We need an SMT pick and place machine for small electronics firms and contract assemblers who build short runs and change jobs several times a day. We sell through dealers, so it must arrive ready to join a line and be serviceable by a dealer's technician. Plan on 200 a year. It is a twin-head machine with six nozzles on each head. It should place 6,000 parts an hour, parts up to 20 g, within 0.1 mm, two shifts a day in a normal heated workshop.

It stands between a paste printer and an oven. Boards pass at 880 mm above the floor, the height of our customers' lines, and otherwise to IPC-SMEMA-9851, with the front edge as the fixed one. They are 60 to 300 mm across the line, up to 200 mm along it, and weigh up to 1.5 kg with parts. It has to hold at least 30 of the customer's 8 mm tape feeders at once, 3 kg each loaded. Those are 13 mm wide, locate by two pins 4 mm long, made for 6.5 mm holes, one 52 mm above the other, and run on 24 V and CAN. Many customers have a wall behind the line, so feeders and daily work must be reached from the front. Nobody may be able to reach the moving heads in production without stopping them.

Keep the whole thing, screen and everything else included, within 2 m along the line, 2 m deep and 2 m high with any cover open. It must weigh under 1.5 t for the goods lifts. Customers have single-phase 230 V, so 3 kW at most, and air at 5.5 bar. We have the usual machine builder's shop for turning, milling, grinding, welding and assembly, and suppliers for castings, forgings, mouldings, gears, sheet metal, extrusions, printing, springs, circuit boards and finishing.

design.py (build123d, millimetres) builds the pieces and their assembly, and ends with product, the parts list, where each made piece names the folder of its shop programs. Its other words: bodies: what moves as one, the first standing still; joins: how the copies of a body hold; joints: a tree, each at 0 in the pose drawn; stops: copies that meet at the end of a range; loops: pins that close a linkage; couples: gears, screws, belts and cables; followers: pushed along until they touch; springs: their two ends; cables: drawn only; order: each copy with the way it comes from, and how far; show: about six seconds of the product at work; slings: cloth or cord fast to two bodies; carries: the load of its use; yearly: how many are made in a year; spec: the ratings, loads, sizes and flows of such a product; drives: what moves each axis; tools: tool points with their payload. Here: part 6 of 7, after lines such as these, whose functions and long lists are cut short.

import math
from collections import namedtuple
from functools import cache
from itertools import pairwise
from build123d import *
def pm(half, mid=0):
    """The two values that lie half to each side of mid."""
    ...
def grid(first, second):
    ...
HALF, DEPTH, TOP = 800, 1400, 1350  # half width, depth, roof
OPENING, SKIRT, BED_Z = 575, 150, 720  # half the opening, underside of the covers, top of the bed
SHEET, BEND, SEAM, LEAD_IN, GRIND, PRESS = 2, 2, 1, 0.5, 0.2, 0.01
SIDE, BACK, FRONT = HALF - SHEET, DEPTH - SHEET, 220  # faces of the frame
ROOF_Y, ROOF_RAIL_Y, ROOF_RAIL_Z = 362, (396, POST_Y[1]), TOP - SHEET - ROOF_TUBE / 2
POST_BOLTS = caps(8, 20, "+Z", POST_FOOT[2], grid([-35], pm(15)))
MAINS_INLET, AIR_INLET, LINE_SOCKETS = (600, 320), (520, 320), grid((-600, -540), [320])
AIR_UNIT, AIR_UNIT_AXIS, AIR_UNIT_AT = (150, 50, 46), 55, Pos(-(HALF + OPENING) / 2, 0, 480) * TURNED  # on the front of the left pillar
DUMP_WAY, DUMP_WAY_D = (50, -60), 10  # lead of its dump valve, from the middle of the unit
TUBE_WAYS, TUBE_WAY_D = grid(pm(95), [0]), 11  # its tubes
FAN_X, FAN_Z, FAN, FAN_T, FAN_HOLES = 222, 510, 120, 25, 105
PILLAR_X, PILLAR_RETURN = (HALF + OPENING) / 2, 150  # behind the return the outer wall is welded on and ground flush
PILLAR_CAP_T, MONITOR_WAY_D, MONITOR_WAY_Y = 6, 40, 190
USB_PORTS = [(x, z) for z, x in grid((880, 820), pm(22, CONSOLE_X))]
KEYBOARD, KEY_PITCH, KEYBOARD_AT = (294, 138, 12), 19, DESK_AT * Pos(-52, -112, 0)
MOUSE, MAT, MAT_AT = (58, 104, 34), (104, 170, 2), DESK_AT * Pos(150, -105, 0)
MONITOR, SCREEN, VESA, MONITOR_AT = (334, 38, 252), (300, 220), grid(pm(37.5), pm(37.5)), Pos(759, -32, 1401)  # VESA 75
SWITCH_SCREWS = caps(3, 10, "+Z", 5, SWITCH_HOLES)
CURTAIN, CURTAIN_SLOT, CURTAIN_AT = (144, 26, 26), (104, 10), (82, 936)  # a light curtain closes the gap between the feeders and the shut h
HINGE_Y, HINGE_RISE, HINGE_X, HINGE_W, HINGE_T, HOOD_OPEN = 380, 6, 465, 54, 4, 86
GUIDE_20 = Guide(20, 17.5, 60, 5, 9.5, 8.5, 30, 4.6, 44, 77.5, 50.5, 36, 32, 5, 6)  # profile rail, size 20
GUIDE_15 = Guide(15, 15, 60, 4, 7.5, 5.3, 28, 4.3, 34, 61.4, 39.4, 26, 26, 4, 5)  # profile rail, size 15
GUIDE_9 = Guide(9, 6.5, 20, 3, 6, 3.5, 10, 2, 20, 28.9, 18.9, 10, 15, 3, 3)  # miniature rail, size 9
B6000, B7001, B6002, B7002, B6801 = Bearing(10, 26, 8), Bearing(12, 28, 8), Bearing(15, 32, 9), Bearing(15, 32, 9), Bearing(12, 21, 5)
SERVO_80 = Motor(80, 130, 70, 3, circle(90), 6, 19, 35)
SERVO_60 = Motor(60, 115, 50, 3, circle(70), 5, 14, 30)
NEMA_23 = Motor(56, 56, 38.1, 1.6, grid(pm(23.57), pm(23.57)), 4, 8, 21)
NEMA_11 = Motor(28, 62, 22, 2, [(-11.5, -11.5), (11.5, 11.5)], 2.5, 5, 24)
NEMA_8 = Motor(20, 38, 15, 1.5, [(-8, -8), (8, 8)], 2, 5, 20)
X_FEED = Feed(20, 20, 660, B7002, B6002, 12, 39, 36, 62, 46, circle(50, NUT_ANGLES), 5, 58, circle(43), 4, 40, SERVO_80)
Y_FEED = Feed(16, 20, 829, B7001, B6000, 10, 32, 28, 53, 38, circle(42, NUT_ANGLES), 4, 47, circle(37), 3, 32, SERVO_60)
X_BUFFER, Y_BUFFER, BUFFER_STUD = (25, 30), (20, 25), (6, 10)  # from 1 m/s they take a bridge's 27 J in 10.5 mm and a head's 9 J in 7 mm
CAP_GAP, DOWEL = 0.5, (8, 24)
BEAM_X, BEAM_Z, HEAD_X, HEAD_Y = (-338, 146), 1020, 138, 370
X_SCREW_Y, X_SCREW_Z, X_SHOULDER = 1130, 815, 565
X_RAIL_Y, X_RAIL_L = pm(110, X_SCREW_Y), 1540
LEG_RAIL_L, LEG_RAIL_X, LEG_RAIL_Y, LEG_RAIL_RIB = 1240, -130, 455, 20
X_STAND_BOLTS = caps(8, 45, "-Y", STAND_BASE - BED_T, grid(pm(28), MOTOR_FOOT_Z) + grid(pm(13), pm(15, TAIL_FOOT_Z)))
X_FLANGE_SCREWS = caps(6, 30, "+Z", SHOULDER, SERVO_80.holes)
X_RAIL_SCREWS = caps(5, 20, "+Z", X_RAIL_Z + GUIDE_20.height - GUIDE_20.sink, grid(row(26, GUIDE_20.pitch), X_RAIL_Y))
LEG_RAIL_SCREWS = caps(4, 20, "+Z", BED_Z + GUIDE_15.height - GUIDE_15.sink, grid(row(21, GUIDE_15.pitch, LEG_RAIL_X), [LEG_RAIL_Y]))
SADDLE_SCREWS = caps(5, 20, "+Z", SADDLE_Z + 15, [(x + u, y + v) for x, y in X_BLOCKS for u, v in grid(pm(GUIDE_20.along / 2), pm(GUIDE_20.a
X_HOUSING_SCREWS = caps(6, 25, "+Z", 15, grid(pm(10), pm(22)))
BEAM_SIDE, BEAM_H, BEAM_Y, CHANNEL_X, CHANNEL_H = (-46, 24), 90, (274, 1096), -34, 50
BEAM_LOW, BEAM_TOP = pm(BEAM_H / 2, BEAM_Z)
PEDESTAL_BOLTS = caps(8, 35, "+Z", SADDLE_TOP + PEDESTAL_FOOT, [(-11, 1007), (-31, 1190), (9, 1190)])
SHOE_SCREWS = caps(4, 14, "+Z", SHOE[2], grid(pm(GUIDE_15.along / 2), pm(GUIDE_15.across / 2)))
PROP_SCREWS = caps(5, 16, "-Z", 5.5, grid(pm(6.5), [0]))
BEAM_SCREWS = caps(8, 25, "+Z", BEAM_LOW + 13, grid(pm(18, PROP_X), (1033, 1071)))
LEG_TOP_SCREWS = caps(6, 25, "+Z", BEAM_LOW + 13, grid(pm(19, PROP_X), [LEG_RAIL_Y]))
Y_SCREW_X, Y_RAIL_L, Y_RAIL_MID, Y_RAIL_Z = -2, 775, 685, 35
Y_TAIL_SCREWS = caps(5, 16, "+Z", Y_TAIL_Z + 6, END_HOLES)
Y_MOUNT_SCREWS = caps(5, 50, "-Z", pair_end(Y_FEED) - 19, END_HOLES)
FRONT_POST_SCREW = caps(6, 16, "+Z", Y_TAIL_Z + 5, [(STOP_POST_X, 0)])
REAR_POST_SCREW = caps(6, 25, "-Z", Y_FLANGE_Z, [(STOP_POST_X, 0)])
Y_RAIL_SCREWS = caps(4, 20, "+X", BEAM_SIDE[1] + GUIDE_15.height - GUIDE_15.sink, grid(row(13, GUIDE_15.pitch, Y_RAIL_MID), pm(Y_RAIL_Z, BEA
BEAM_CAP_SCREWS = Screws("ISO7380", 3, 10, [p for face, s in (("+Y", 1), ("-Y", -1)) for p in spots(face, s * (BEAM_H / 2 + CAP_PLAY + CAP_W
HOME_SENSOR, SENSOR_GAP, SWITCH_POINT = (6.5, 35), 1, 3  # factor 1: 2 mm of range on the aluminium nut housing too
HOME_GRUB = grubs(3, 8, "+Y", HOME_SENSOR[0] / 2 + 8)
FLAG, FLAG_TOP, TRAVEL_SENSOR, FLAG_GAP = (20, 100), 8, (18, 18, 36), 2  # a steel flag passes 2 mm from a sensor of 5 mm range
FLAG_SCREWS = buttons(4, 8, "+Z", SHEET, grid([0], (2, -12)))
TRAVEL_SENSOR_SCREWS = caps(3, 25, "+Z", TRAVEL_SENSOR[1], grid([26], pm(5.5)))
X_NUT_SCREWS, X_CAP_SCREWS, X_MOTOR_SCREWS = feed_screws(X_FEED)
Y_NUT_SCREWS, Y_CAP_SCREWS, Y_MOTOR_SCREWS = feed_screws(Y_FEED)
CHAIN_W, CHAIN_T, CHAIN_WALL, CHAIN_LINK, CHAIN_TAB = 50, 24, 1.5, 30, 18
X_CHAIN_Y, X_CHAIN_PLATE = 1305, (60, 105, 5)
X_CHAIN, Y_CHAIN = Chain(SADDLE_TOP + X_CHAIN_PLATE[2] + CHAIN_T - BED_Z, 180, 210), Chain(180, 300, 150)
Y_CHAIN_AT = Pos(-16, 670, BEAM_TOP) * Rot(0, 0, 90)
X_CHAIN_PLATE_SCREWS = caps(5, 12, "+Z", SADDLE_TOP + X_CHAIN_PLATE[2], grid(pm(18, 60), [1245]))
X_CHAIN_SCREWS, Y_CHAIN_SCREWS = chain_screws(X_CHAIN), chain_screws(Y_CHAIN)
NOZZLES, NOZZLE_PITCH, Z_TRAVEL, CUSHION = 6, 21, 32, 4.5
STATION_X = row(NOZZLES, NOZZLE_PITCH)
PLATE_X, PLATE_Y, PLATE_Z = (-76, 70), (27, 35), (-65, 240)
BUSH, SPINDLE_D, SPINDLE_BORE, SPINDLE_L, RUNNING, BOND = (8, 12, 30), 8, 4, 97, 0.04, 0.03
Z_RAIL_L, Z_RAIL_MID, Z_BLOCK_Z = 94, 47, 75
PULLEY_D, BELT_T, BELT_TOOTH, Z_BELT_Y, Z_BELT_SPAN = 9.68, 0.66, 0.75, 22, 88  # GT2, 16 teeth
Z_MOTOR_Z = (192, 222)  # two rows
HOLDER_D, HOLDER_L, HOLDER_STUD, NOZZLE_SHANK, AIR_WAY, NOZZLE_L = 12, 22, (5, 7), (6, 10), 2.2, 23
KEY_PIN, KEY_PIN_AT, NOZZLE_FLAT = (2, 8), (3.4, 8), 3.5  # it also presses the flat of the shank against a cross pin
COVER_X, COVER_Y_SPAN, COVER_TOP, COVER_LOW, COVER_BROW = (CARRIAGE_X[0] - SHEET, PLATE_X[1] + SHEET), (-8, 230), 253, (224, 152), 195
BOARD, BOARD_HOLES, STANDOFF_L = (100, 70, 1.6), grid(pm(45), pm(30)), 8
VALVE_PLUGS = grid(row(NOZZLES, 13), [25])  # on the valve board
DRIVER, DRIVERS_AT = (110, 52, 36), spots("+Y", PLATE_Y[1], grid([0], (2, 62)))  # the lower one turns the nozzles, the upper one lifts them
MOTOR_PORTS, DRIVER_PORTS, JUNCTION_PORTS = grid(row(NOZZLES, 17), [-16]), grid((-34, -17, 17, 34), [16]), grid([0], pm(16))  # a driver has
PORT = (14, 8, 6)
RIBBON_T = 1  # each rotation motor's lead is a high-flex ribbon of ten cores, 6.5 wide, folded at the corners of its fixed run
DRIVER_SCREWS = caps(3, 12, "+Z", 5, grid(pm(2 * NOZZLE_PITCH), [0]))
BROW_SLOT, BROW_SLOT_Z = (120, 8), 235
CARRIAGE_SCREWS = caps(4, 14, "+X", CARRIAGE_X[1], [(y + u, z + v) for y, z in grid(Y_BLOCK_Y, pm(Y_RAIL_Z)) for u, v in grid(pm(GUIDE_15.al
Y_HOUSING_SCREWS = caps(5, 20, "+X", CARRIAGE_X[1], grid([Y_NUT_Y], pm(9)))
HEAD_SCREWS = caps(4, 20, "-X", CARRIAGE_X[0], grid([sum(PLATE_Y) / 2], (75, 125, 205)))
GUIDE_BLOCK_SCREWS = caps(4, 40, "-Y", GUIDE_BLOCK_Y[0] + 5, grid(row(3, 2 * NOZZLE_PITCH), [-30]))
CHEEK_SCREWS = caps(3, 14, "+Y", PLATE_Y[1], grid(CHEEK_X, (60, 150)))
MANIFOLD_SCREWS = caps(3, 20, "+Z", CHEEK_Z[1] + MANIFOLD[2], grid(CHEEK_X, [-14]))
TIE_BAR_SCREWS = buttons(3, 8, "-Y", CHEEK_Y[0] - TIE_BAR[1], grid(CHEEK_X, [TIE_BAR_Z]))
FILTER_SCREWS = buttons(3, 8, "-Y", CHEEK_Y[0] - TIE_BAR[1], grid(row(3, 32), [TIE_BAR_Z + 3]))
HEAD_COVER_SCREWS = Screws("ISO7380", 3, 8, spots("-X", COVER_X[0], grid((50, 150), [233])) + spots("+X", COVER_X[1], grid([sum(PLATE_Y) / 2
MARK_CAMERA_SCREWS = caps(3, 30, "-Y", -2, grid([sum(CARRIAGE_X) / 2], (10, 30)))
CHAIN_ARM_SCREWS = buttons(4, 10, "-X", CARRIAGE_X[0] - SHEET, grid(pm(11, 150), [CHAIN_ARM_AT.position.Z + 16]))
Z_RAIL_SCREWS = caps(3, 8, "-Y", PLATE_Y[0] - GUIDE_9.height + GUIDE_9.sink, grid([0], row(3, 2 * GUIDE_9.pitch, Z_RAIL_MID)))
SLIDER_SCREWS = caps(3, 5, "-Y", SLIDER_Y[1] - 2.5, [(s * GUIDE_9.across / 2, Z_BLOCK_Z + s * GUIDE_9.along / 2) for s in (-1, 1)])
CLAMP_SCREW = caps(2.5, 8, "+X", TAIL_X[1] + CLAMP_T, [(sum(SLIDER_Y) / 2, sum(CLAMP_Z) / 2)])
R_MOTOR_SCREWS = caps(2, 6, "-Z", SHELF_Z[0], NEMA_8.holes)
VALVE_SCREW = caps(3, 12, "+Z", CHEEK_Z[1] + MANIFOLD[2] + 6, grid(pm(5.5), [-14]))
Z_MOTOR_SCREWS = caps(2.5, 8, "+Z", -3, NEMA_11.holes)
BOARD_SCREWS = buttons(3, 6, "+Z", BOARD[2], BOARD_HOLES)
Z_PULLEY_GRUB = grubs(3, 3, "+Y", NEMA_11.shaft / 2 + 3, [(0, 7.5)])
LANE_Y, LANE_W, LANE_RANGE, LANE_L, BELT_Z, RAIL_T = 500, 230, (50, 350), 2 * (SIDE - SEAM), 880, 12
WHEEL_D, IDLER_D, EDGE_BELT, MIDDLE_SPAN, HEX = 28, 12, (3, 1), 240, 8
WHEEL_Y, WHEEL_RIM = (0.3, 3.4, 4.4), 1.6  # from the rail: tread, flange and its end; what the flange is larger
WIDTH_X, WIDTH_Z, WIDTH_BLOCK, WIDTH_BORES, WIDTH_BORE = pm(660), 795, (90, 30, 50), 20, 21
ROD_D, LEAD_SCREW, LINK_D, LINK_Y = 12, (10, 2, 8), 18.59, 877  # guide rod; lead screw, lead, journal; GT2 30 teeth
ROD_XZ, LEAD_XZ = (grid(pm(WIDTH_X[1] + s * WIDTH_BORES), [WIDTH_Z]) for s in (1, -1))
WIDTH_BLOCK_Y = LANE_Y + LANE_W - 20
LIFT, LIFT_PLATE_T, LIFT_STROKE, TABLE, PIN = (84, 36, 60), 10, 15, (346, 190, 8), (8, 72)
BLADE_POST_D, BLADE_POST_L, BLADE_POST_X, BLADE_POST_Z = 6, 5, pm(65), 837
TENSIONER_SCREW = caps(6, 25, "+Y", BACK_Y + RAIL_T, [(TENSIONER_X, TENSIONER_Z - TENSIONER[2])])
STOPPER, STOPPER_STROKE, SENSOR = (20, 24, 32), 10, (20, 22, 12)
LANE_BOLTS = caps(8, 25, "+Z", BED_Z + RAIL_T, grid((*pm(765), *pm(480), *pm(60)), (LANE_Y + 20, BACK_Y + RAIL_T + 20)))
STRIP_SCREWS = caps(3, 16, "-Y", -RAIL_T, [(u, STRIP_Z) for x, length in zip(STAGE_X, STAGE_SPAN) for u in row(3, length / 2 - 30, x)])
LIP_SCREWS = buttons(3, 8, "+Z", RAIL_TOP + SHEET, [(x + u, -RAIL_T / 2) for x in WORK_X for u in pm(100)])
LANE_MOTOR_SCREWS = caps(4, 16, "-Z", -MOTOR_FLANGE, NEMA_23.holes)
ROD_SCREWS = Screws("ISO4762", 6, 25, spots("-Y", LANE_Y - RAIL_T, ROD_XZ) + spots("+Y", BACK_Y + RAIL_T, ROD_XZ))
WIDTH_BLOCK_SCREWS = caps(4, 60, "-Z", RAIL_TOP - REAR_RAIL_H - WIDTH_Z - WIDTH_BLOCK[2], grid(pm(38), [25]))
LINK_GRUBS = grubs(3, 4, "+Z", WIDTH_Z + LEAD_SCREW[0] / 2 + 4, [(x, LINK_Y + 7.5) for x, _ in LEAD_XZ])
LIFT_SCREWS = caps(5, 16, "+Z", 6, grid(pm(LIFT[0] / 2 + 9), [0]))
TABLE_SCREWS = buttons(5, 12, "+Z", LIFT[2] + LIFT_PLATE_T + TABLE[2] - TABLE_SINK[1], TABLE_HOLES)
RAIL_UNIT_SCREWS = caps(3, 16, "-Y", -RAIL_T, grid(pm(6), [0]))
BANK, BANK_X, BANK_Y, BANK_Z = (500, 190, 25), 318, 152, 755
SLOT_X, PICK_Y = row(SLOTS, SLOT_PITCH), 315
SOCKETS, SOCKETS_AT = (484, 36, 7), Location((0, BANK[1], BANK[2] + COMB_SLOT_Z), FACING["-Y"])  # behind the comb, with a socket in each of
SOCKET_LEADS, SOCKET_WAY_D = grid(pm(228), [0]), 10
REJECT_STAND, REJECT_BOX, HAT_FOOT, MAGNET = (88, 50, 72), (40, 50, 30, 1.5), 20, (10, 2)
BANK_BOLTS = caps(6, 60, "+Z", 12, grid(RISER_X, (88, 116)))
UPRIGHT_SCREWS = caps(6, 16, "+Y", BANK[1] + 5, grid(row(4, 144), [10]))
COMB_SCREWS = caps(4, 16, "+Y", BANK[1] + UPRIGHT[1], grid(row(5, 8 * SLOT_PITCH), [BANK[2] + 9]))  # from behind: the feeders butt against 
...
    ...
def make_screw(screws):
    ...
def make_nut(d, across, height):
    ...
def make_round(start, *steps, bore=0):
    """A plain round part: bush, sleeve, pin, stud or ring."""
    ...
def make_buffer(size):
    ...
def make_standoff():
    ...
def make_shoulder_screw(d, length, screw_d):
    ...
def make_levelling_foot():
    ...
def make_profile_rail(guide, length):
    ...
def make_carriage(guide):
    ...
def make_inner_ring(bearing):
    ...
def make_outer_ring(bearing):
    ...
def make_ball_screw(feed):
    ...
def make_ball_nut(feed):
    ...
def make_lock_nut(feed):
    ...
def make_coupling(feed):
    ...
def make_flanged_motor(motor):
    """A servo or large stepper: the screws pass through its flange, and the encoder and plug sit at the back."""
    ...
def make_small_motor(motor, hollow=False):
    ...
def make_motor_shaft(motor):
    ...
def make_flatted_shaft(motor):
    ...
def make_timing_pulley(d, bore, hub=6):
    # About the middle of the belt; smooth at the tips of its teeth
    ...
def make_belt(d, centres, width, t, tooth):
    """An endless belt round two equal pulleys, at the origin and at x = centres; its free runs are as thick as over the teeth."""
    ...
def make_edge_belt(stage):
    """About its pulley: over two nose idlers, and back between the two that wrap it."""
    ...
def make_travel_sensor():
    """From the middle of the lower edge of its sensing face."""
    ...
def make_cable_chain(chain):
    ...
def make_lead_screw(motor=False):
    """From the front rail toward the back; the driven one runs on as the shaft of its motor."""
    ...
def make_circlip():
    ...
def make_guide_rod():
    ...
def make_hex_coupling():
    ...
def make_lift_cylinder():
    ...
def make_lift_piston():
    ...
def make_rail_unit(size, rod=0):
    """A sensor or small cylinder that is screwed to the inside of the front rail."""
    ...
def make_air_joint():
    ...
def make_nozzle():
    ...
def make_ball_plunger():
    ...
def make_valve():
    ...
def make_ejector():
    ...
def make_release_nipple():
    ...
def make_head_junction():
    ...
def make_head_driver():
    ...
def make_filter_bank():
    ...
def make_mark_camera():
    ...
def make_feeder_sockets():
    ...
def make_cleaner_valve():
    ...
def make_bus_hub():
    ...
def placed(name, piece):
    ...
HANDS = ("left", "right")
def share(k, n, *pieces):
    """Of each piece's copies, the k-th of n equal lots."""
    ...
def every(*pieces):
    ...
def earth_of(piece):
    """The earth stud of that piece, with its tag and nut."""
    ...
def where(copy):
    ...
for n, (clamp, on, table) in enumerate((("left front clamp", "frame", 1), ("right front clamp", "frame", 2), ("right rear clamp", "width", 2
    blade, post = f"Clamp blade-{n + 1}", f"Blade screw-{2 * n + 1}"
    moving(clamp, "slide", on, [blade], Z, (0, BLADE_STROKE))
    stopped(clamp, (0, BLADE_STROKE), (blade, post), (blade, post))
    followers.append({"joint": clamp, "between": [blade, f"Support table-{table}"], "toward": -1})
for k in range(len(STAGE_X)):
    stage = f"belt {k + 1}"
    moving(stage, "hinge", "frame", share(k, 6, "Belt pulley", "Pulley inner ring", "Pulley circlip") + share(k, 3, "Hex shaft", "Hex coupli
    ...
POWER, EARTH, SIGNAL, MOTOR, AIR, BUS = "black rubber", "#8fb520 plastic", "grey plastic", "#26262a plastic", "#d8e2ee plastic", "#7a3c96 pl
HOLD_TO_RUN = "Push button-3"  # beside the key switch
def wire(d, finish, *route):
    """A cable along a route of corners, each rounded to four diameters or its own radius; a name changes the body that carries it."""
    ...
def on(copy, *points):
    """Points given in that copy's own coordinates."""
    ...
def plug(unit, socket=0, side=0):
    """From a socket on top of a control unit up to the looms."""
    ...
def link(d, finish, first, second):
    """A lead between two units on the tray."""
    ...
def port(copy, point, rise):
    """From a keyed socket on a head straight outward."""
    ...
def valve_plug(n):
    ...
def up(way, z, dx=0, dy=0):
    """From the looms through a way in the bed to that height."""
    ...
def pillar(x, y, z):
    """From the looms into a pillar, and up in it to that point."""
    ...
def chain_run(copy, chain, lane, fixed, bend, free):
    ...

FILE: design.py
def gantry_cables(k):
    bridge, head, inward, beam = f"{HANDS[k]} x", f"{HANDS[k]} y", 1 - 2 * k, BEAM_X[k]
    at = lambda *points: on(f"Head plate-{k + 1}", *points)
    x_top, y_low, y_top = BED_Z + X_CHAIN.height - CHAIN_T / 2, BEAM_TOP + CHAIN_T / 2, BEAM_H / 2 + Y_CHAIN.height - CHAIN_T / 2
    riser, chain_x = beam + (120, -65)[k], Y_CHAIN_AT.position.X

    def to_bridge(lane):
        return [*up(CHAIN_WAYS[k], BED_Z + CHAIN_T / 2, lane, -8), *chain_run(f"X cable chain-{k + 1}", X_CHAIN, inward * lane, "frame", "frame", bridge)]

    def to_head(lane):
        return [*to_bridge(lane), (riser, X_CHAIN_Y + lane, x_top), (riser, X_CHAIN_Y + lane, y_low), (beam + chain_x - lane, X_SCREW_Y, y_low),
                *chain_run(f"Y cable chain-{k + 1}", Y_CHAIN, lane, bridge, head, head), *at((chain_x - HEAD_X - lane, 215, y_top))]

    servo, = on(f"Y servo-{k + 1}", (35, -8, 14 - SERVO_60.length))
    servo_lead = [(riser, servo[1], x_top), (riser, servo[1], BEAM_Z), (servo[0] + 5, servo[1], BEAM_Z)] if inward > 0 else [(servo[0], servo[1], x_top), servo]
    (limit, ahead), (home, below) = (on(sensor, (0, 0, HOME_SENSOR[1]), (0, 0, HOME_SENSOR[1] + 20)) for sensor in share(k, 2, "Home sensor"))
    under_beam = [(riser, 985, below[2]), (beam - 40, 985, below[2]), (beam - 40, 950, BEAM_LOW - 2), (beam - 40, 400, BEAM_LOW - 2), (beam - 40, 400, below[2])]
    x_plug, = on(f"X servo-{k + 1}", (45, -8, 14 - SERVO_80.length))
    x_sensors = [on(sensor, (TRAVEL_SENSOR[2] + 17, 0, 9), (TRAVEL_SENSOR[2], 0, 9)) for sensor in every("Travel sensor")[2 * k:2 * k + 2]]
    return [
        wire(9, MOTOR, *plug(f"X servo drive-{k + 1}", 1), *up(SERVO_WAYS[k], 755), (*x_plug[:2], 755), x_plug),
        *[wire(3, SIGNAL, *plug("Computer-1", 1, 68 + 8 * k + 4 * n), *up((math.copysign(6, tail[0]), tail[1]), tail[2]), tail, end) for n, (tail, end) in enumerate(x_sensors)],
        wire(8, MOTOR, *plug(f"Y servo drive-{k + 1}", 1), *to_bridge(-17.5), *servo_lead),
        wire(3, SIGNAL, *plug("Computer-1", 1, 56 + 6 * k), *to_bridge(-11), (riser, X_CHAIN_Y - 11, x_top), (riser, *below[1:]), below, home),
        wire(3, SIGNAL, *plug("Computer-1", 1, 59 + 6 * k), *to_bridge(-7), (riser, X_CHAIN_Y - 7, x_top), *under_beam, ahead, limit),
        wire(7, MOTOR, *plug("Fuse block-1", 1, 22 + 8 * k), *to_head(-1), *at((-62, 215, 172), (-62, 150, 172))),
        wire(5, MOTOR, *plug("Computer-1", 1, 44 + 7 * k), *to_head(6), *at((17, 215, 150)), *port(f"Head driver-{2 * k + 1}", DRIVER_PORTS[2], 90)[::-1]),
        wire(5, MOTOR, *plug("Computer-1", 1, 30 + 7 * k), *to_head(12), *at((-97, 215, 190), (-97, 100, 190), (-97, 9, 130), (-78, 9, 70), (-78, 9, 35))),
        wire(6, MOTOR, *plug("Air distributor-1", 1, 12 * inward), *to_head(18.5), *at((-110, 215, 200), (-110, -23, 179.5)), *on(f"Manifold inlet-{k + 1}", (0, 0, 12))),
    ]

def head_cables(k):
    head, over, junction = f"{HANDS[k]} y", (PLATE_Z[1] + COVER_TOP - SHEET) / 2, f"Head junction-{k + 1}"
    at, board = lambda *points: on(f"Head plate-{k + 1}", *points), lambda *points: on(f"Valve board-{k + 1}", *points)
    (turning, lifting), (signals, power, _, bus) = share(k, 2, "Head driver"), DRIVER_PORTS
    leads = [*[wire(5, POWER, head, *port(junction, point, 41), *port(driver, power, rise)[::-1]) for driver, point, rise in zip((lifting, turning), JUNCTION_PORTS, (44, 76))],
             wire(5, MOTOR, head, *port(turning, bus, 60), *port(lifting, bus, 60)[::-1]),
             wire(4, SIGNAL, head, *port(lifting, signals, 87), *board((42, 0, 34), (42, 0, BOARD[2]))),
             wire(3, MOTOR, head, *at((-58, -22, 95), (-58, -8, 95), (-95, -8, 95), (-95, 108, 205), (-48, 108, 205), (-48, 108, 30)), *port(turning, signals, 43)[::-1]),
             wire(3, "red plastic", head, *at((57, -33, 219), (57, -33, 234), (-56, -40, 234), (-62, -44, 195), (-54, -44, 142), (-21, -41, 138), (-21, -33, 116)))]  # 24 V for the sensors
    for n, x in enumerate(STATION_X):
        lift, z, behind, level = f"{HANDS[k]} z{n + 1}", Z_MOTOR_Z[n % 2], 106 - 4.2 * n, 82 + 4.2 * n
        start, bend = port(turning, MOTOR_PORTS[n], behind - PLATE_Y[1] - DRIVER[2] + PORT[2])
        # The ribbon of a rotation motor comes round through the cheek and stands in a rolling loop, whose bend sinks 16 mm of the 21 that its fixed leg has free
        outside, lane = max(74, x + 29), x + 6
        loop = at((outside, behind, 18), (outside, behind, level), (outside, -17, level), (lane, -17, level), (lane, -17, 148), (lane, 7, 148))
        leads += [wire(4, MOTOR, head, *port(lifting, MOTOR_PORTS[n], 60), *at((x + 10, 125, z), (x + 10, PLATE_Y[1] + NEMA_11.length, z))),
                  wire(RIBBON_T, MOTOR, head, start, *[(*p, 12) for p in (bend, *loop)], lift, *at((lane, 7, 78)))]
        for side, colour in ((-1, "red plastic"), (1, "black plastic")):  # supply and switched cores of the valve
            apart = 1.5 * side
            run, pin = x - 4.5 + apart, (VALVE_PLUGS[n][0] + apart, VALVE_PLUGS[n][1])
            leads.append(wire(3, colour, head, *at((x + 4 * side, -30, 219), (x + 4 * side, -30, BROW_SLOT_Z), (run, 2, BROW_SLOT_Z), (run, 20, over), (run, 168 + apart, over), (-36, 168 + apart, 140)),
                              *board((*pin, 32), (*pin, BOARD[2]))))
        leads += [
            wire(4, AIR, head, *at((x, -31.5, 126), (x, -31.5, 116))),
            wire(3, AIR, head, *at((x, -14.5, 165), (x, -14.5, 157), (x + 8, -25, 132), (x + 8, -25, 116))),
            wire(3, AIR, head, *at((x - 9, -25, 116), (x - 9, -25, 155), (x, 0, 155)), lift, *at((x, 0, 98))),  # a rolling loop too
        ]
    return leads


def bank_cables(k):
    side, x = 2 * k - 1, CAMERA_WAYS[k][0]
    blow, supply, coil = on(f"Cleaner valve-{k + 1}", (0, 8, 38), (0, -8, 38), (0, -15, 18))
    cup, = on(f"Cup fitting-{k + 1}", (0, 0, 12))
    behind, end = on(f"Feeder socket strip-{k + 1}", (*SOCKET_LEADS[1 - k], -45), (*SOCKET_LEADS[1 - k], -SOCKETS[2]))
    under = [(side * 36, BANK_Y + 31, 738), (end[0], BANK_Y + 31, 738), (*behind[:2], 738)]
    edge = CLEANER_WAYS[k][0]
    return [
        wire(5, SIGNAL, *plug("Computer-1", -1, 70 + 7 * k), *up(CAMERA_WAYS[k], 766)),
        wire(3, POWER, *plug("Computer-1", -1, 58 + 6 * k), *up(CAMERA_WAYS[k], 738, 12), (x + 12, 350, 738), (x + 100, 350, 738), (x + 100, CAMERA_Y, 738), (x + 100, CAMERA_Y, 850), (x + RING_LIGHT[0] / 2, CAMERA_Y, 850)),
        wire(7, BUS, *on("Bus hub-1", (side * 14, -BUS_HUB[1], 0), (side * 14, -110, 8)), *under, behind, end),
        wire(4, AIR, *plug("Air distributor-1", 0, 12 * side), *up(CLEANER_WAYS[k], 870), (edge, supply[1], 870), (*supply[:2], 870), supply),
        wire(4, AIR, blow, (*blow[:2], cup[2] - 30), (blow[0] - 18, cup[1] - 36, cup[2] - 18), (cup[0], cup[1] - 36, cup[2]), cup),
        wire(3, POWER, *valve_plug(k), *up(CLEANER_WAYS[k], coil[2], 0, -12), (edge, coil[1] - 13, coil[2]), (coil[0], coil[1] - 13, coil[2]), coil),
    ]


def conveyor_cables():
    (x, y, z), = on("Travel sensor-5", (TRAVEL_SENSOR[2], 0, 9))
    leads = [wire(3, SIGNAL, *plug("Computer-1", 0, 50), *up(LANE_WAY, z, 0, 18), (0, y, z), (x, y, z))]
    for n, motor in enumerate(every("Belt motor", "Width motor")):
        (x, y, z), = on(motor, (33, -8, 14 - NEMA_23.length))
        leads.append(wire(6, MOTOR, *plug("Stepper drive-1", n // 2, 8 * (n % 2) - 4), *up(MOTOR_WAY, 726, -8 if x < 100 else 8, 7 * n - 8), (x, y, 726), (x, y, z)))
    for n, unit in enumerate(every("Board sensor", "Stop cylinder")):
        (x, y, z), = on(unit, (0, 6, -(SENSOR if n < 4 else STOPPER)[2] / 2))
        source = (3, SIGNAL, *plug("Computer-1", 0, 56 + 6 * n)) if n < 4 else (4, AIR, *plug("Valve island-1", 0, 10 * n - 45))
        level, dx = 735 + 4 * (n % 3), 5 * n - 12
        leads.append(wire(*source, *up(LANE_WAY, level, dx, -10), (dx, y, level), (x, y, level), (x, y, z)))
    for n, (lift, port) in enumerate(grid(every("Lift cylinder"), (14, 48))):
        (x, y, z), = on(lift, (14, math.copysign(LIFT[1] / 2, where(lift).position.X), port))
        leads.append(wire(4, AIR, *plug("Valve island-1", -1, 10 * n - 15), *up(LANE_WAY, z, 6 * n - 9, 8), (x, y, z)))
    return leads


def console_cables():
    leads = []
    for n, control in enumerate(every("Push button", "Green button", "Key switch", "USB port")):
        (x, y, z), = on(control, (0, 0, -32 if "button" in control else -26))
        source = plug("Safety relay-1", 0, 3 * n) if control in ("Key switch-1", HOLD_TO_RUN) else plug("Computer-1", -1, 5 * n - 20)
        leads.append(wire(3.5, SIGNAL, *source, *pillar(x, 60 + 5 * n, z), (x, y, z)))
    for n, switch in enumerate(every("Hood switch", "Hood interlock")):
        foot, behind = on(switch, (0, 0, 0), (0, 0, -30))
        leads.append(wire(4, SIGNAL, *plug("Safety relay-1", -1, 6 * n - 6), *pillar(*behind), foot))
    for n, curtain in enumerate(every("Light curtain")):
        foot, behind = on(curtain, (0, 0, -SHEET - CURTAIN[2]), (0, 0, -50))
        leads.append(wire(4, SIGNAL, *plug("Safety relay-1", -1, 12 + 6 * n), *pillar(*behind), foot))
    for n, (tail, usb) in enumerate(zip(on("Keyboard-1", (60, KEYBOARD[1] / 2, 6)) + on("Mouse-1", (0, MOUSE[1] / 2, 9)), USB_PORTS)):
        x, y = 806 + 6 * n, -45 + 10 * n
        leads.append(wire(3, POWER, tail, (tail[0], -25, tail[2]), (x, -25, tail[2]), (x, 16, tail[2]), (x, 16, 915), (x, y, 905), (usb[0], y, usb[1]), (usb[0], -6, usb[1])))
    stop, gauge, tube, screen = *on("Stop button-1", (0, 0, -48)), *on("Pressure display-1", (-7, 0, -28), (7, 0, -28)), *on("Monitor-1", (PILLAR_X - MONITOR_AT.position.X, 0, 0))
    power, = on("Power button-1", (0, 0, -48))
    return [*leads, wire(5, SIGNAL, *plug("Safety relay-1", 0), *pillar(stop[0], 125, stop[2]), stop), wire(5, SIGNAL, *plug("Safety relay-1", 0, -7), *pillar(power[0], 110, power[2]), power),
            wire(4, SIGNAL, *plug("Computer-1", -1, -40), *pillar(gauge[0], 70, gauge[2]), gauge), wire(4, AIR, *plug("Air distributor-1", 0), *pillar(tube[0], 70, tube[2]), tube),
            wire(8, POWER, *plug("Computer-1", -1, 45), *pillar(PILLAR_X, MONITOR_WAY_Y, screen[2]), screen)]


def earth_cables():
    side, back, high = BED_Z + 28, BACK - 45, ROOF_RAIL_Z - 32
    to_wall = lambda n: [*up(CHAIN_WAYS[1], side, 5 * n - 12, 2), (CHAIN_WAYS[1][0] + 5 * n - 12, back, side)]
    roof_x = EARTHED["Roof"][0].position.X + EARTH_TAG[1]
    routes = [*[([], rise) for rise in (300, 128, 60, 60, 130, 130, 330, 330)], *[(up(MOTOR_WAY, side, dx, 20), 60) for dx in pm(4)],
              (to_wall(0), 44), (to_wall(1), 90), ([*to_wall(2), (roof_x, back, side), (roof_x, back, high)], 51)]
    return [wire(4, EARTH, *plug("Terminal block-1", 0, 5 * n - 33), *route, *on(tag, (EARTH_TAG[1], 0, rise), (EARTH_TAG[1], 0, EARTH_TAG[2])))
            for n, (tag, (route, rise)) in enumerate(zip(every("Earth tag"), routes))]


def hood_strap():
    """The earth strap across the hinge, of fine strands and 130 long: its loop stays above the heads when the hood is shut."""
    _, tongue, t = EARTH_TAG
    rail_tag, hood_tag = (earth_of(piece)[1] for piece in ("Roof rail", "Hood"))
    strap = wire(4, POWER, *on(rail_tag, (tongue, 0, t), (tongue + STRAP_CRIMP, 0, t)))
    strap["through"] += wire(4, POWER, "hood", *on(hood_tag, (tongue, 0, t + STRAP_CRIMP), (tongue, 0, t)))["through"]
    return strap


def air_cables():
    inside, (x, z) = BACK - 130, AIR_INLET
    *ends, coil = on("Air unit-1", *[(u, AIR_UNIT_AXIS, 0) for u in pm(AIR_UNIT[0] / 2)], (DUMP_WAY[0], AIR_UNIT_AXIS, -AIR_UNIT[2] / 2))
    *ways, dump = on("Air unit-1", *[(u, AIR_UNIT_AXIS, v) for u, v in [*TUBE_WAYS, DUMP_WAY]])
    feed, output = ([*pillar(way[0], 30, way[2]), (*way, 20), end] for way, end in zip(ways, ends))
    return [
        wire(8, AIR, (x, DEPTH + 300, 4), (x, DEPTH + 80, 4), (x, DEPTH + 80, z), *on("Air inlet-1", (0, 0, 18))),
        wire(8, AIR, *on("Air inlet-1", (0, 0, -14)), (x, inside, z), (x, inside, LOOM_Z), *feed), wire(8, AIR, *plug("Air distributor-1", 1), *output),
        link(6, AIR, plug("Air distributor-1", -1), plug("Valve island-1", 1, 12)),
        wire(4, SIGNAL, *plug("Safety relay-1", 1, -20), *pillar(dump[0], 30, dump[2]), dump, coil),
    ]


def supply_cables():
    (x, z), inside = MAINS_INLET, BACK - 130
    live, switched, earth = ([(u, 420, LOOM_Z), (u, 160, v), (u, y, v)] for u, y, v in on("Isolator-1", (-12, 0, -62), (12, 0, -62), (0, -16, -62)))
    bus, = on("Bus hub-1", (0, -16, BUS_HUB[2] / 2 + 12))
    bus_z, axes = BED_Z + BUS_HOLE_Z, every("X servo drive", "Y servo drive", "Stepper drive")
    return [
        wire(11, POWER, (x, DEPTH + 300, 6), (x, DEPTH + 80, 6), (x, DEPTH + 80, z), (x, inside, z), (x, inside, LOOM_Z), *live),
        wire(4, EARTH, *earth[::-1], *plug("Terminal block-1", -1, 25)[::-1]), wire(9, POWER, *plug("Breaker-1", -1), *switched),
        link(9, POWER, plug("Breaker-1", 1), plug("Mains filter-1", 1)), link(9, POWER, plug("Mains filter-1", 0), plug("Terminal block-1", -1)),
        *[link(7, POWER, plug("Terminal block-1", 1, side), plug(unit, -1, socket)) for side, unit, socket in ((-20, "Logic supply-1", 0), (0, "Computer-1", -70), (20, "Contactor-1", 0))],
        link(7, POWER, plug("Contactor-1", 1, -10), plug("Contactor-2", -1, 10)),
        *[link(7, POWER, plug("Contactor-2", 1, 8 * n - 16), plug(unit, -1)) for n, unit in enumerate(every("X servo drive", "Y servo drive", "Stepper supply"))],
        link(9, POWER, plug("Stepper supply-1", 1), plug("Fuse block-1", -1, 25)), link(6, POWER, plug("Logic supply-1", 1), plug("Fuse block-1", -1, 10)),
        link(7, POWER, plug("Fuse block-1", 1, 14), plug("Stepper drive-1", -1)),
        *[link(5, POWER, plug("Fuse block-1", 1, 8 * n - 30), plug(unit, 1, -8 * n)) for n, unit in enumerate(["Safety relay-1", *["Computer-1"] * 3])],
        *[link(5, "green plastic", plug(a, 0, 5), plug(b, 0, -5)) for a, b in pairwise(["Computer-1", *axes])],
        *[link(4, SIGNAL, plug("Safety relay-1", 1, 10 + 6 * n), plug(unit, 0)) for n, unit in enumerate(every("Contactor"))],
        *[link(4, "yellow plastic", plug("Safety relay-1", n // 2 - 1, -12 - 4 * (n % 2)), plug(unit, -1, 8)) for n, unit in enumerate([*axes, "Computer-1"])],
        *[link(4, "yellow plastic", plug("Safety relay-1", 1, 11 * k - 6), plug("Fuse block-1", 0, 22 + 8 * k)) for k in (0, 1)],  # joins the power cable of each head
        *[link(5, SIGNAL, valve_plug(3 + n), plug("Valve island-1", 1, -10 * n)) for n in (0, 1)],
        link(5, SIGNAL, plug("Stepper drive-1", -1, -7), on("Valve board-3", (42, 0, BOARD[2]))),
        wire(4.5, BUS, *plug("Computer-1", 0, 40), *up(BUS_WAY, bus_z), (*bus[:2], bus_z), bus),
        *[wire(3, POWER, *plug("Fuse block-1", -1, 8 * n - 30), *on(fan, (54, FAN_Z - LOOM_Z + 8, 80), (54, FAN_Z - LOOM_Z + 8, FAN_T))) for n, fan in enumerate(every("Fan"))],
        *[wire(6, SIGNAL, *plug("Computer-1", 1, 10 * n - 70), (u, inside, LOOM_Z), (u, inside, v), (u, DEPTH - 26, v)) for n, (u, v) in enumerate(LINE_SOCKETS)],
    ]


# 230 V, 13 A: the cord goes through its gland straight to the isolator's shrouded terminals; then C20 breaker, filter and terminals; from there
#   to the computer and the logic supply, and through two contactors in series to the four servo drives and the stepper supply.
#   Earth leads go from the terminals to studs of their own on tray, bed, upper frame, pillars, every cover, roof and door; a strap goes on from the upper frame to the hood.
# 24 V, 31 A, from the stepper supply through the fuse block: each head (9.6 A, fuse 12 A, 1.5 mm2) and the conveyor's drive (11.2 A, fuse 15 A).
# 24 V, 14.6 A, from the logic supply through the fuse block: safety relay 2 A, fans 1 A, sensors 1 A, cameras with lights and monitor 3 A,
#   feeder bus 4 A, and 1 A each for the logic and valves of the two heads and the conveyor, on two more cores of their power cables.
# X servos (17 A peak) and Y servos (10 A peak): a drive each, power (1.5 mm2) and encoder in one cable; Y through the X chain.
#   The axes are level and have no brakes.
# Z and R motors: two drivers on each head, with one lead to each motor for its four winding and six encoder cores. Only power, bus,
#   camera and air pass the chains to a head; two thin cores of its power cable take safe torque off to its drivers. Without power the springs lift the nozzles.
# Belt and width motors (2.8 A): the stepper drive on the tray.
# Nozzle valves: the head's valve board. Lift, stop and cleaner valves: the valve board on the tray. Each board hangs by a short lead
#   on the I/O port of the driver beside it, and its outputs are off until that enables them. Vacuum sensors: the lower head driver.
# Home, limit, width and board sensors, pressure switch, buttons and SMEMA sockets: inputs of the I/O card. Cameras: the image card.
# Safety relay, two channels throughout: hood switches and light curtain make all five drives and the four head drivers brake, and take their torque off 0.1 s later.
#   Stop button and OFF do the same, and also drop both contactors and vent the air. Only ON resets it, and only if the mirror contacts
#   show that both contactors have opened. The key selects set-up mode: with the hood open the axes move only while the hold-to-run button
#   is pressed, and the drives watch a safe speed of 250 mm/s. The computer reads the relay's state.
# Air, 0.55 MPa: inlet, air unit, distributor; then both manifolds, the valve island, the cleaners and the pressure switch.
#   A nozzle valve feeds its ejector or its throttled release tube; both meet in the sensor block, whence a tube goes to the spindle.
#   The regulators of the tables are set to 0.25 MPa, which lifts a board of 2 kg and clamps it with 25 N.
cables = [*supply_cables(), *earth_cables(), hood_strap(), *air_cables(), *console_cables(), *conveyor_cables(), *[lead for k in (0, 1) for lead in (*gantry_cables(k), *head_cables(k), *bank_cables(k))]]


ODD, EVEN = (1, 3, 5), (2, 4, 6)


def heads_to(x, y):
    """Both nozzle rows to that place, x from the middle outward."""
    return {f"{hand} {axis}": v for hand, side, home in zip(HANDS, (-1, 1), BEAM_X) for axis, v in (("x", side * x - home - HEAD_X), ("y", y - HEAD_Y))}


def over_slot(nozzle, slot):
    """That nozzle over that feeder, both counted from the middle outward."""
    return heads_to(BANK_X + SLOT_X[slot - 1] - STATION_X[nozzle - 1], PICK_Y)


def nozzles_to(axis, value, which=ODD + EVEN):
    return {joint: value for n in which for joint in (f"left {axis}{NOZZLES + 1 - n}", f"right {axis}{n}")}


show = [
    {"move": {**over_slot(1, 6), "width": 10, "left stop": STOPPER_STROKE, "right stop": STOPPER_STROKE, "belt 1": 720, "belt 2": 720, "belt 3": 720}, "seconds": 0.8},
    {"move": {**nozzles_to("z", -30, ODD), "left table": LIFT_STROKE, "right table": LIFT_STROKE}, "seconds": 0.4},
    {"move": nozzles_to("z", 0), "seconds": 0.2},
    {"move": over_slot(2, 7), "seconds": 0.1},
    {"move": nozzles_to("z", -30, EVEN), "seconds": 0.2},
    {"move": nozzles_to("z", 0), "seconds": 0.2},
    {"move": heads_to(BANK_X, CAMERA_Y), "seconds": 0.9},
    {"move": nozzles_to("r", 90), "seconds": 0.2},
    {"move": heads_to(380, 620), "seconds": 1.5},
    {"move": nozzles_to("z", -24, ODD), "seconds": 0.2},
    {"move": nozzles_to("z", 0), "seconds": 0.2},
    {"move": {**heads_to(270, 550), **nozzles_to("r", -90, EVEN)}, "seconds": 0.9},
    {"move": nozzles_to("z", -24, EVEN), "seconds": 0.2},
    {"move": {**nozzles_to("z", 0), "left table": 0, "right table": 0, "left stop": 0, "right stop": 0}, "seconds": 0.4},
    {"move": {"left x": 0, "right x": 0, "left y": 0, "right y": 0, **nozzles_to("r", 0), "belt 1": 1440, "belt 2": 1440, "belt 3": 1440}, "seconds": 1.3},
    {"move": {"hood": HOOD_OPEN, "width": 0}, "seconds": 1},
]

if __name__ == "__main__":
    assembly = Compound(children=[
        *placed("Bed", make_bed()),  # Bed
        *placed("Frame leg", make_frame_leg()),  # Frame leg
        *placed("Foot plate", make_foot_plate()),  # Foot plate
        *placed("Long rail", make_long_rail()),  # Long rail
        *placed("Side rail", make_side_rail()),  # Side rail
        *placed("Cross rail", make_cross_rail()),  # Cross rail
        *placed("X bearer", make_x_bearer()),  # X bearer
        *placed("Rail pad", make_rail_pad()),  # Rail pad
        *placed("Levelling foot", make_levelling_foot()),  # Levelling foot
        *placed("Foot nut", make_nut(20, 30, 18)),  # Foot nut
        *placed("Post", make_post()),  # Post
        *placed("Post foot", make_post_foot()),  # Post foot
        *placed("Roof side rail", make_roof_side_rail()),  # Roof side rail
        *placed("Roof rail", make_roof_rail()),  # Roof rail
        *placed("Post bolt", make_screw(POST_BOLTS)),  # Post bolt
        *placed("X rail", make_profile_rail(GUIDE_20, X_RAIL_L)),  # X rail
        *placed("X carriage", make_carriage(GUIDE_20)),  # X carriage
        *placed("X rail screw", make_screw(X_RAIL_SCREWS)),  # X rail screw
        *placed("Leg rail", make_profile_rail(GUIDE_15, LEG_RAIL_L)),  # Leg rail
        *placed("Leg carriage", make_carriage(GUIDE_15)),  # Leg carriage
        *placed("Leg rail screw", make_screw(LEG_RAIL_SCREWS)),  # Leg rail screw
        *placed("X ball screw", make_ball_screw(X_FEED)),  # X ball screw
        *placed("X ball nut", make_ball_nut(X_FEED)),  # X ball nut
        *placed("X fixed inner ring", make_inner_ring(X_FEED.fixed)),  # X fixed inner ring
        *placed("X fixed outer ring", make_outer_ring(X_FEED.fixed)),  # X fixed outer ring
        *placed("X tail inner ring", make_inner_ring(X_FEED.tail)),  # X tail inner ring
        *placed("X tail outer ring", make_outer_ring(X_FEED.tail)),  # X tail outer ring
        *placed("X lock nut", make_lock_nut(X_FEED)),  # X lock nut
        *placed("X coupling", make_coupling(X_FEED)),  # X coupling
        *placed("X servo", make_flanged_motor(X_FEED.motor)),  # X servo
        *placed("X servo shaft", make_motor_shaft(X_FEED.motor)),  # X servo shaft
        *placed("Y ball screw", make_ball_screw(Y_FEED)),  # Y ball screw
        *placed("Y ball nut", make_ball_nut(Y_FEED)),  # Y ball nut
        *placed("Y fixed inner ring", make_inner_ring(Y_FEED.fixed)),  # Y fixed inner ring
        *placed("Y fixed outer ring", make_outer_ring(Y_FEED.fixed)),  # Y fixed outer ring
        *placed("Y tail inner ring", make_inner_ring(Y_FEED.tail)),  # Y tail inner ring
        *placed("Y tail outer ring", make_outer_ring(Y_FEED.tail)),  # Y tail outer ring
        *placed("Y lock nut", make_lock_nut(Y_FEED)),  # Y lock nut
        *placed("Y coupling", make_coupling(Y_FEED)),  # Y coupling
        *placed("Y servo", make_flanged_motor(Y_FEED.motor)),  # Y servo
        *placed("Y servo shaft", make_motor_shaft(Y_FEED.motor)),  # Y servo shaft
        *placed("X nut screw", make_screw(X_NUT_SCREWS)),  # X nut screw
        *placed("X cap screw", make_screw(X_CAP_SCREWS)),  # X cap screw
        *placed("X motor screw", make_screw(X_MOTOR_SCREWS)),  # X motor screw
        *placed("X bearing block", make_x_bearing_block()),  # X bearing block
        *placed("X bearing cap", make_x_bearing_cap()),  # X bearing cap
        *placed("X tail block", make_x_tail_block()),  # X tail block
        *placed("X motor plate", make_x_motor_plate()),  # X motor plate
        *placed("X nut housing", make_x_nut_housing()),  # X nut housing
        *placed("X block bolt", make_screw(X_STAND_BOLTS)),  # X block bolt
        *placed("X flange screw", make_screw(X_FLANGE_SCREWS)),  # X flange screw
        *placed("X block dowel", make_round(0, DOWEL)),  # X block dowel
        *placed("X buffer", make_buffer(X_BUFFER)),  # X buffer
        *placed("Saddle", make_saddle()),  # Saddle
        *placed("Bridge buffer", make_buffer(X_BUFFER)),  # Bridge buffer
        *placed("Saddle screw", make_screw(SADDLE_SCREWS)),  # Saddle screw
        *placed("X housing screw", make_screw(X_HOUSING_SCREWS)),  # X housing screw
        *placed("Pedestal", make_pedestal()),  # Pedestal
        *placed("Pedestal bolt", make_screw(PEDESTAL_BOLTS)),  # Pedestal bolt
        *placed("Pedestal dowel", make_round(0, DOWEL)),  # Pedestal dowel
        *placed("Leg shoe", make_leg_shoe()),  # Leg shoe
        *placed("Beam leg", make_beam_leg()),  # Beam leg
        *placed("Shoe screw", make_screw(SHOE_SCREWS)),  # Shoe screw
        *placed("Beam leg screw", make_screw(PROP_SCREWS)),  # Beam leg screw
        *placed("Y beam", make_y_beam()),  # Y beam
        *placed("Beam dowel", make_round(0, DOWEL)),  # Beam dowel
        *placed("Beam screw", make_screw(BEAM_SCREWS)),  # Beam screw
        *placed("Leg top screw", make_screw(LEG_TOP_SCREWS)),  # Leg top screw
        *placed("Y rail", make_profile_rail(GUIDE_15, Y_RAIL_L)),  # Y rail
        *placed("Y carriage", make_carriage(GUIDE_15)),  # Y carriage
        *placed("Y rail screw", make_screw(Y_RAIL_SCREWS)),  # Y rail screw
        *placed("Y nut screw", make_screw(Y_NUT_SCREWS)),  # Y nut screw
        *placed("Y cap screw", make_screw(Y_CAP_SCREWS)),  # Y cap screw
        *placed("Y motor screw", make_screw(Y_MOTOR_SCREWS)),  # Y motor screw
        *placed("Y bearing plate", make_y_bearing_plate()),  # Y bearing plate
        *placed("Y bearing cap", make_y_bearing_cap()),  # Y bearing cap
        *placed("Y tail plate", make_y_tail_plate()),  # Y tail plate
        *placed("Y motor mount", make_y_motor_mount()),  # Y motor mount
        *placed("Y nut housing", make_y_nut_housing()),  # Y nut housing
        *placed("Y tail screw", make_screw(Y_TAIL_SCREWS)),  # Y tail screw
        *placed("Y mount screw", make_screw(Y_MOUNT_SCREWS)),  # Y mount screw
        *placed("Stop post", make_stop_post()),  # Stop post
        *placed("Y buffer", make_buffer(Y_BUFFER)),  # Y buffer
        *placed("Front post screw", make_screw(FRONT_POST_SCREW)),  # Front post screw
        *placed("Rear post screw", make_screw(REAR_POST_SCREW)),  # Rear post screw
        *placed("Beam cap", make_beam_cap()),  # Beam cap
        *placed("Beam cap screw", make_screw(BEAM_CAP_SCREWS)),  # Beam cap screw
        *placed("Home sensor", make_round(0, HOME_SENSOR)),  # Home sensor
        *placed("Home sensor screw", make_screw(HOME_GRUB)),  # Home sensor screw
        *placed("Sensor flag", make_sensor_flag()),  # Sensor flag
        *placed("Flag screw", make_screw(FLAG_SCREWS)),  # Flag screw
        *placed("Travel sensor", make_travel_sensor()),  # Travel sensor
        *placed("Travel sensor screw", make_screw(TRAVEL_SENSOR_SCREWS)),  # Travel sensor screw
        *placed("X cable chain", make_cable_chain(X_CHAIN)),  # X cable chain
        *placed("Y cable chain", make_cable_chain(Y_CHAIN)),  # Y cable chain
        *placed("X chain plate", make_x_chain_plate()),  # X chain plate
        *placed("X chain plate screw", make_screw(X_CHAIN_PLATE_SCREWS)),  # X chain plate screw
        *placed("X chain screw", make_screw(X_CHAIN_SCREWS)),  # X chain screw
        *placed("Y chain screw", make_screw(Y_CHAIN_SCREWS)),  # Y chain screw
        *placed("Carriage plate", make_carriage_plate()),  # Carriage plate
        *placed("Carriage screw", make_screw(CARRIAGE_SCREWS)),  # Carriage screw
        *placed("Y housing screw", make_screw(Y_HOUSING_SCREWS)),  # Y housing screw
        *placed("Head plate", make_head_plate()),  # Head plate
        *placed("Head dowel", make_round(0, (4, 16))),  # Head dowel
        *placed("Head screw", make_screw(HEAD_SCREWS)),  # Head screw
        *placed("Guide block", make_guide_block()),  # Guide block
        *placed("Guide block screw", make_screw(GUIDE_BLOCK_SCREWS)),  # Guide block screw
        *placed("Guide block dowel", make_round(0, (4, 16))),  # Guide block dowel
        *placed("Spindle bush", make_round(0, BUSH[1:], bore=BUSH[0])),  # Spindle bush
        *placed("Z rail", make_profile_rail(GUIDE_9, Z_RAIL_L)),  # Z rail
        *placed("Z carriage", make_carriage(GUIDE_9)),  # Z carriage
        *placed("Z rail screw", make_screw(Z_RAIL_SCREWS)),  # Z rail screw
        *placed("Z motor", make_small_motor(NEMA_11)),  # Z motor
        *placed("Z motor shaft", make_motor_shaft(NEMA_11)),  # Z motor shaft
        *placed("Z motor screw", make_screw(Z_MOTOR_SCREWS)),  # Z motor screw
        *placed("Z pulley", make_timing_pulley(PULLEY_D, NEMA_11.shaft)),  # Z pulley
        *placed("Z pulley set screw", make_screw(Z_PULLEY_GRUB)),  # Z pulley set screw
        *placed("Z idler", make_timing_pulley(PULLEY_D, 5.06, 0)),  # Z idler
        *placed("Z idler stud", make_round(-18, (3, -5), (7, -4.55), (5, 4.5))),  # Z idler stud
        *placed("Z idler nut", make_nut(3, 5.5, 4)),  # Z idler nut
        *placed("Z belt", make_belt(PULLEY_D, Z_BELT_SPAN, 6, BELT_T, BELT_TOOTH)),  # Z belt
        *placed("Slider", make_slider()),  # Slider
        *placed("Slider screw", make_screw(SLIDER_SCREWS)),  # Slider screw
        *placed("Belt clamp", make_belt_clamp()),  # Belt clamp
        *placed("Clamp screw", make_screw(CLAMP_SCREW)),  # Clamp screw
        *placed("R motor", make_small_motor(NEMA_8, hollow=True)),  # R motor
        *placed("R motor shaft", make_round(-NEMA_8.length - 6.9, (NEMA_8.shaft, NEMA_8.reach), bore=AIR_WAY)),  # R motor shaft
        *placed("Air joint", make_air_joint()),  # Air joint
        *placed("R motor screw", make_screw(R_MOTOR_SCREWS)),  # R motor screw
        *placed("Spindle", make_spindle()),  # Spindle
        *placed("Return spring", make_return_spring()),  # Return spring
        *placed("Nozzle holder", make_nozzle_holder()),  # Nozzle holder
        *placed("Ball plunger", make_ball_plunger()),  # Ball plunger
        *placed("Key pin", make_round(0, KEY_PIN)),  # Key pin
        *placed("Nozzle", make_nozzle()),  # Nozzle
        *placed("Nozzle tip", make_round(-NOZZLE_L, (1.8, 4 - NOZZLE_L), (3, -6), bore=1)),  # Nozzle tip
        *placed("Head cheek", make_head_cheek()),  # Head cheek
        *placed("Cheek screw", make_screw(CHEEK_SCREWS)),  # Cheek screw
        *placed("Manifold", make_manifold()),  # Manifold
        *placed("Manifold screw", make_screw(MANIFOLD_SCREWS)),  # Manifold screw
        *placed("Manifold inlet", make_round(-6, (8, 0), (12, 12), bore=4)),  # Manifold inlet
        *placed("Manifold plug", make_round(-6, (8, 0), (12, 3))),  # Manifold plug
        *placed("Nozzle valve", make_valve()),  # Nozzle valve
        *placed("Valve screw", make_screw(VALVE_SCREW)),  # Valve screw
        *placed("Ejector", make_ejector()),  # Ejector
        *placed("Release nipple", make_release_nipple()),  # Release nipple
        *placed("Tie bar", make_tie_bar()),  # Tie bar
        *placed("Tie bar screw", make_screw(TIE_BAR_SCREWS)),  # Tie bar screw
        *placed("Vacuum sensor bank", make_filter_bank()),  # Vacuum sensor bank
        *placed("Sensor bank screw", make_screw(FILTER_SCREWS)),  # Sensor bank screw
        *placed("Head cover", make_head_cover()),  # Head cover

        *placed("Head cover screw", make_screw(HEAD_COVER_SCREWS)),  # Head cover screw
        *placed("Mark camera", make_mark_camera()),  # Mark camera
        *placed("Mark camera screw", make_screw(MARK_CAMERA_SCREWS)),  # Mark camera screw
        *placed("Chain arm", make_chain_arm()),  # Chain arm
        *placed("Chain arm screw", make_screw(CHAIN_ARM_SCREWS)),  # Chain arm screw
        *placed("Chain nut", make_nut(4, 7, 3.2)),  # Chain nut
        *placed("Head junction", make_head_junction()),  # Head junction
        *placed("Head junction screw", make_screw(SWITCH_SCREWS)),  # Head junction screw
        *placed("Head driver", make_head_driver()),  # Head driver
        *placed("Head driver screw", make_screw(DRIVER_SCREWS)),  # Head driver screw
        *placed("Valve board", make_valve_board()),  # Valve board
        *placed("Board standoff", make_standoff()),  # Board standoff
        *placed("Board screw", make_screw(BOARD_SCREWS)),  # Board screw
        *placed("Front conveyor rail", make_front_conveyor_rail()),  # Front conveyor rail
        *placed("Rear conveyor rail", make_rear_conveyor_rail()),  # Rear conveyor rail
        *placed("Conveyor back", make_conveyor_back()),  # Conveyor back
        *placed("Conveyor bolt", make_screw(LANE_BOLTS)),  # Conveyor bolt
        *placed("Belt strip", make_belt_strip()),  # Belt strip
        *placed("Middle strip", make_middle_strip()),  # Middle strip
        *placed("Strip screw", make_screw(STRIP_SCREWS)),  # Strip screw
        *placed("Clamp lip", make_clamp_lip()),  # Clamp lip
        *placed("Lip screw", make_screw(LIP_SCREWS)),  # Lip screw
        *placed("Clamp blade", make_clamp_blade()),  # Clamp blade
        *placed("Blade spacer", make_blade_spacer()),  # Blade spacer
        *placed("Blade screw", make_shoulder_screw(BLADE_POST_D, BLADE_POST_L, 5)),  # Blade screw
        *placed("Belt pulley", make_belt_pulley()),  # Belt pulley
        *placed("Pulley inner ring", make_inner_ring(B6801)),  # Pulley inner ring
        *placed("Pulley outer ring", make_outer_ring(B6801)),  # Pulley outer ring
        *placed("Pulley circlip", make_circlip()),  # Pulley circlip
        *placed("Belt idler", make_round(WHEEL_Y[0], *zip((IDLER_D, IDLER_D + WHEEL_RIM), WHEEL_Y[1:]), bore=5.06)),  # Belt idler
        *placed("Belt idler stud", make_round(-10, (4, 0), (7, WHEEL_Y[0] - 0.05), (5, WHEEL_Y[2] + 0.05), (7, 5))),  # Belt idler stud
        *placed("Edge belt", make_edge_belt(0)),  # Edge belt
        *placed("Middle belt", make_edge_belt(1)),  # Middle belt
        *placed("Hex shaft", make_hex_shaft()),  # Hex shaft
        *placed("Hex coupling", make_hex_coupling()),  # Hex coupling
        *placed("Belt motor", make_flanged_motor(NEMA_23)),  # Belt motor
        *placed("Belt motor shaft", make_flatted_shaft(NEMA_23)),  # Belt motor shaft
        *placed("Width motor", make_flanged_motor(NEMA_23)),  # Width motor
        *placed("Conveyor motor screw", make_screw(LANE_MOTOR_SCREWS)),  # Conveyor motor screw
        *placed("Left lead screw", make_lead_screw(motor=True)),  # Left lead screw
        *placed("Right lead screw", make_lead_screw()),  # Right lead screw
        *placed("Left lead nut", make_round(0, (WIDTH_BORE + BOND + 4 * PRESS, WIDTH_BLOCK[1]), bore=LEAD_SCREW[0])),  # Left lead nut
        *placed("Right lead nut", make_round(0, (WIDTH_BORE + BOND + 4 * PRESS, WIDTH_BLOCK[1]), bore=LEAD_SCREW[0])),  # Right lead nut
        *placed("Lead screw bush", make_round(0, (BUSH[1] + 4 * PRESS, RAIL_T), bore=BUSH[0])),  # Lead screw bush
        *placed("Link pulley", make_timing_pulley(LINK_D, LEAD_SCREW[0])),  # Link pulley
        *placed("Link set screw", make_screw(LINK_GRUBS)),  # Link set screw
        *placed("Link belt", make_belt(LINK_D, 2 * LEAD_XZ[1][0], 6, BELT_T, BELT_TOOTH)),  # Link belt
        *placed("Link tensioner", make_link_tensioner()),  # Link tensioner
        *placed("Tensioner screw", make_screw(TENSIONER_SCREW)),  # Tensioner screw
        *placed("Guide rod", make_guide_rod()),  # Guide rod
        *placed("Rod screw", make_screw(ROD_SCREWS)),  # Rod screw
        *placed("Rod bush", make_round(0, (WIDTH_BORE, WIDTH_BLOCK[1]), bore=ROD_D + RUNNING)),  # Rod bush
        *placed("Rod sleeve", make_round(0, (28, WIDTH_BLOCK_Y - LANE_Y - LANE_W + LANE_RANGE[0]), bore=ROD_D - 0.3)),  # Rod sleeve
        *placed("Width block", make_width_block()),  # Width block
        *placed("Width block screw", make_screw(WIDTH_BLOCK_SCREWS)),  # Width block screw
        *placed("Lift cylinder", make_lift_cylinder()),  # Lift cylinder
        *placed("Lift piston", make_lift_piston()),  # Lift piston
        *placed("Lift screw", make_screw(LIFT_SCREWS)),  # Lift screw
        *placed("Support table", make_support_table()),  # Support table
        *placed("Table screw", make_screw(TABLE_SCREWS)),  # Table screw
        *placed("Support pin", make_round(-7.5, (5, 0), (PIN[0], PIN[1] - 18), (3, PIN[1]))),  # Support pin
        *placed("Stop cylinder", make_rail_unit(STOPPER, 26)),  # Stop cylinder
        *placed("Stop pin", make_round(-26, (6, 28))),  # Stop pin
        *placed("Stop cylinder screw", make_screw(RAIL_UNIT_SCREWS)),  # Stop cylinder screw
        *placed("Board sensor", make_rail_unit(SENSOR)),  # Board sensor
        *placed("Board sensor screw", make_screw(RAIL_UNIT_SCREWS)),  # Board sensor screw
        *placed("Feeder base", make_feeder_base()),  # Feeder base
        *placed("Feeder riser", make_feeder_riser()),  # Feeder riser
        *placed("Bank bolt", make_screw(BANK_BOLTS)),  # Bank bolt
        *placed("Feeder upright", make_feeder_upright()),  # Feeder upright
        *placed("Upright screw", make_screw(UPRIGHT_SCREWS)),  # Upright screw
        *placed("Feeder comb", make_feeder_comb()),  # Feeder comb
        *placed("Comb screw", make_screw(COMB_SCREWS)),  # Comb screw
        *placed("Latch bar", make_latch_bar()),  # Latch bar
        *placed("Latch bar screw", make_screw(LATCH_SCREWS)),  # Latch bar screw
        *placed("Feeder apron", make_feeder_apron()),  # Feeder apron
        *placed("Apron screw", make_screw(APRON_SCREWS)),  # Apron screw
        *placed("Bank guard", make_bank_guard()),  # Bank guard
        *placed("Bank guard screw", make_screw(BANK_GUARD_SCREWS)),  # Bank guard screw
        *placed("Gap guard", make_gap_guard()),  # Gap guard
        *placed("Gap guard screw", make_screw(GAP_GUARD_SCREWS)),  # Gap guard screw
        *placed("Feeder socket strip", make_feeder_sockets()),  # Feeder socket strip
        *placed("Socket strip screw", make_screw(SOCKET_SCREWS)),  # Socket strip screw
        *placed("Reject stand", make_reject_stand()),  # Reject stand
        *placed("Reject stand screw", make_screw(REJECT_SCREWS)),  # Reject stand screw
        *placed("Reject box", make_reject_box()),  # Reject box
        *placed("Box floor", make_box_floor()),  # Box floor
        *placed("Box magnet", make_round(0, MAGNET)),  # Box magnet
        *placed("Cleaner plate", make_cleaner_plate()),  # Cleaner plate
        *placed("Cleaner screw", make_screw(CLEANER_SCREWS)),  # Cleaner screw
        *placed("Cleaner cup", make_cleaner_cup()),  # Cleaner cup
        *placed("Cup fitting", make_round(-5, (5, 0), (8, 12), bore=2)),  # Cup fitting
        *placed("Cleaner valve", make_cleaner_valve()),  # Cleaner valve
        *placed("Cleaner unit screw", make_screw(CLEANER_UNIT_SCREWS)),  # Cleaner unit screw
        *placed("Centre bracket", make_centre_bracket()),  # Centre bracket
        *placed("Centre bracket screw", make_screw(CENTRE_SCREWS)),  # Centre bracket screw
        *placed("Bus hub", make_bus_hub()),  # Bus hub
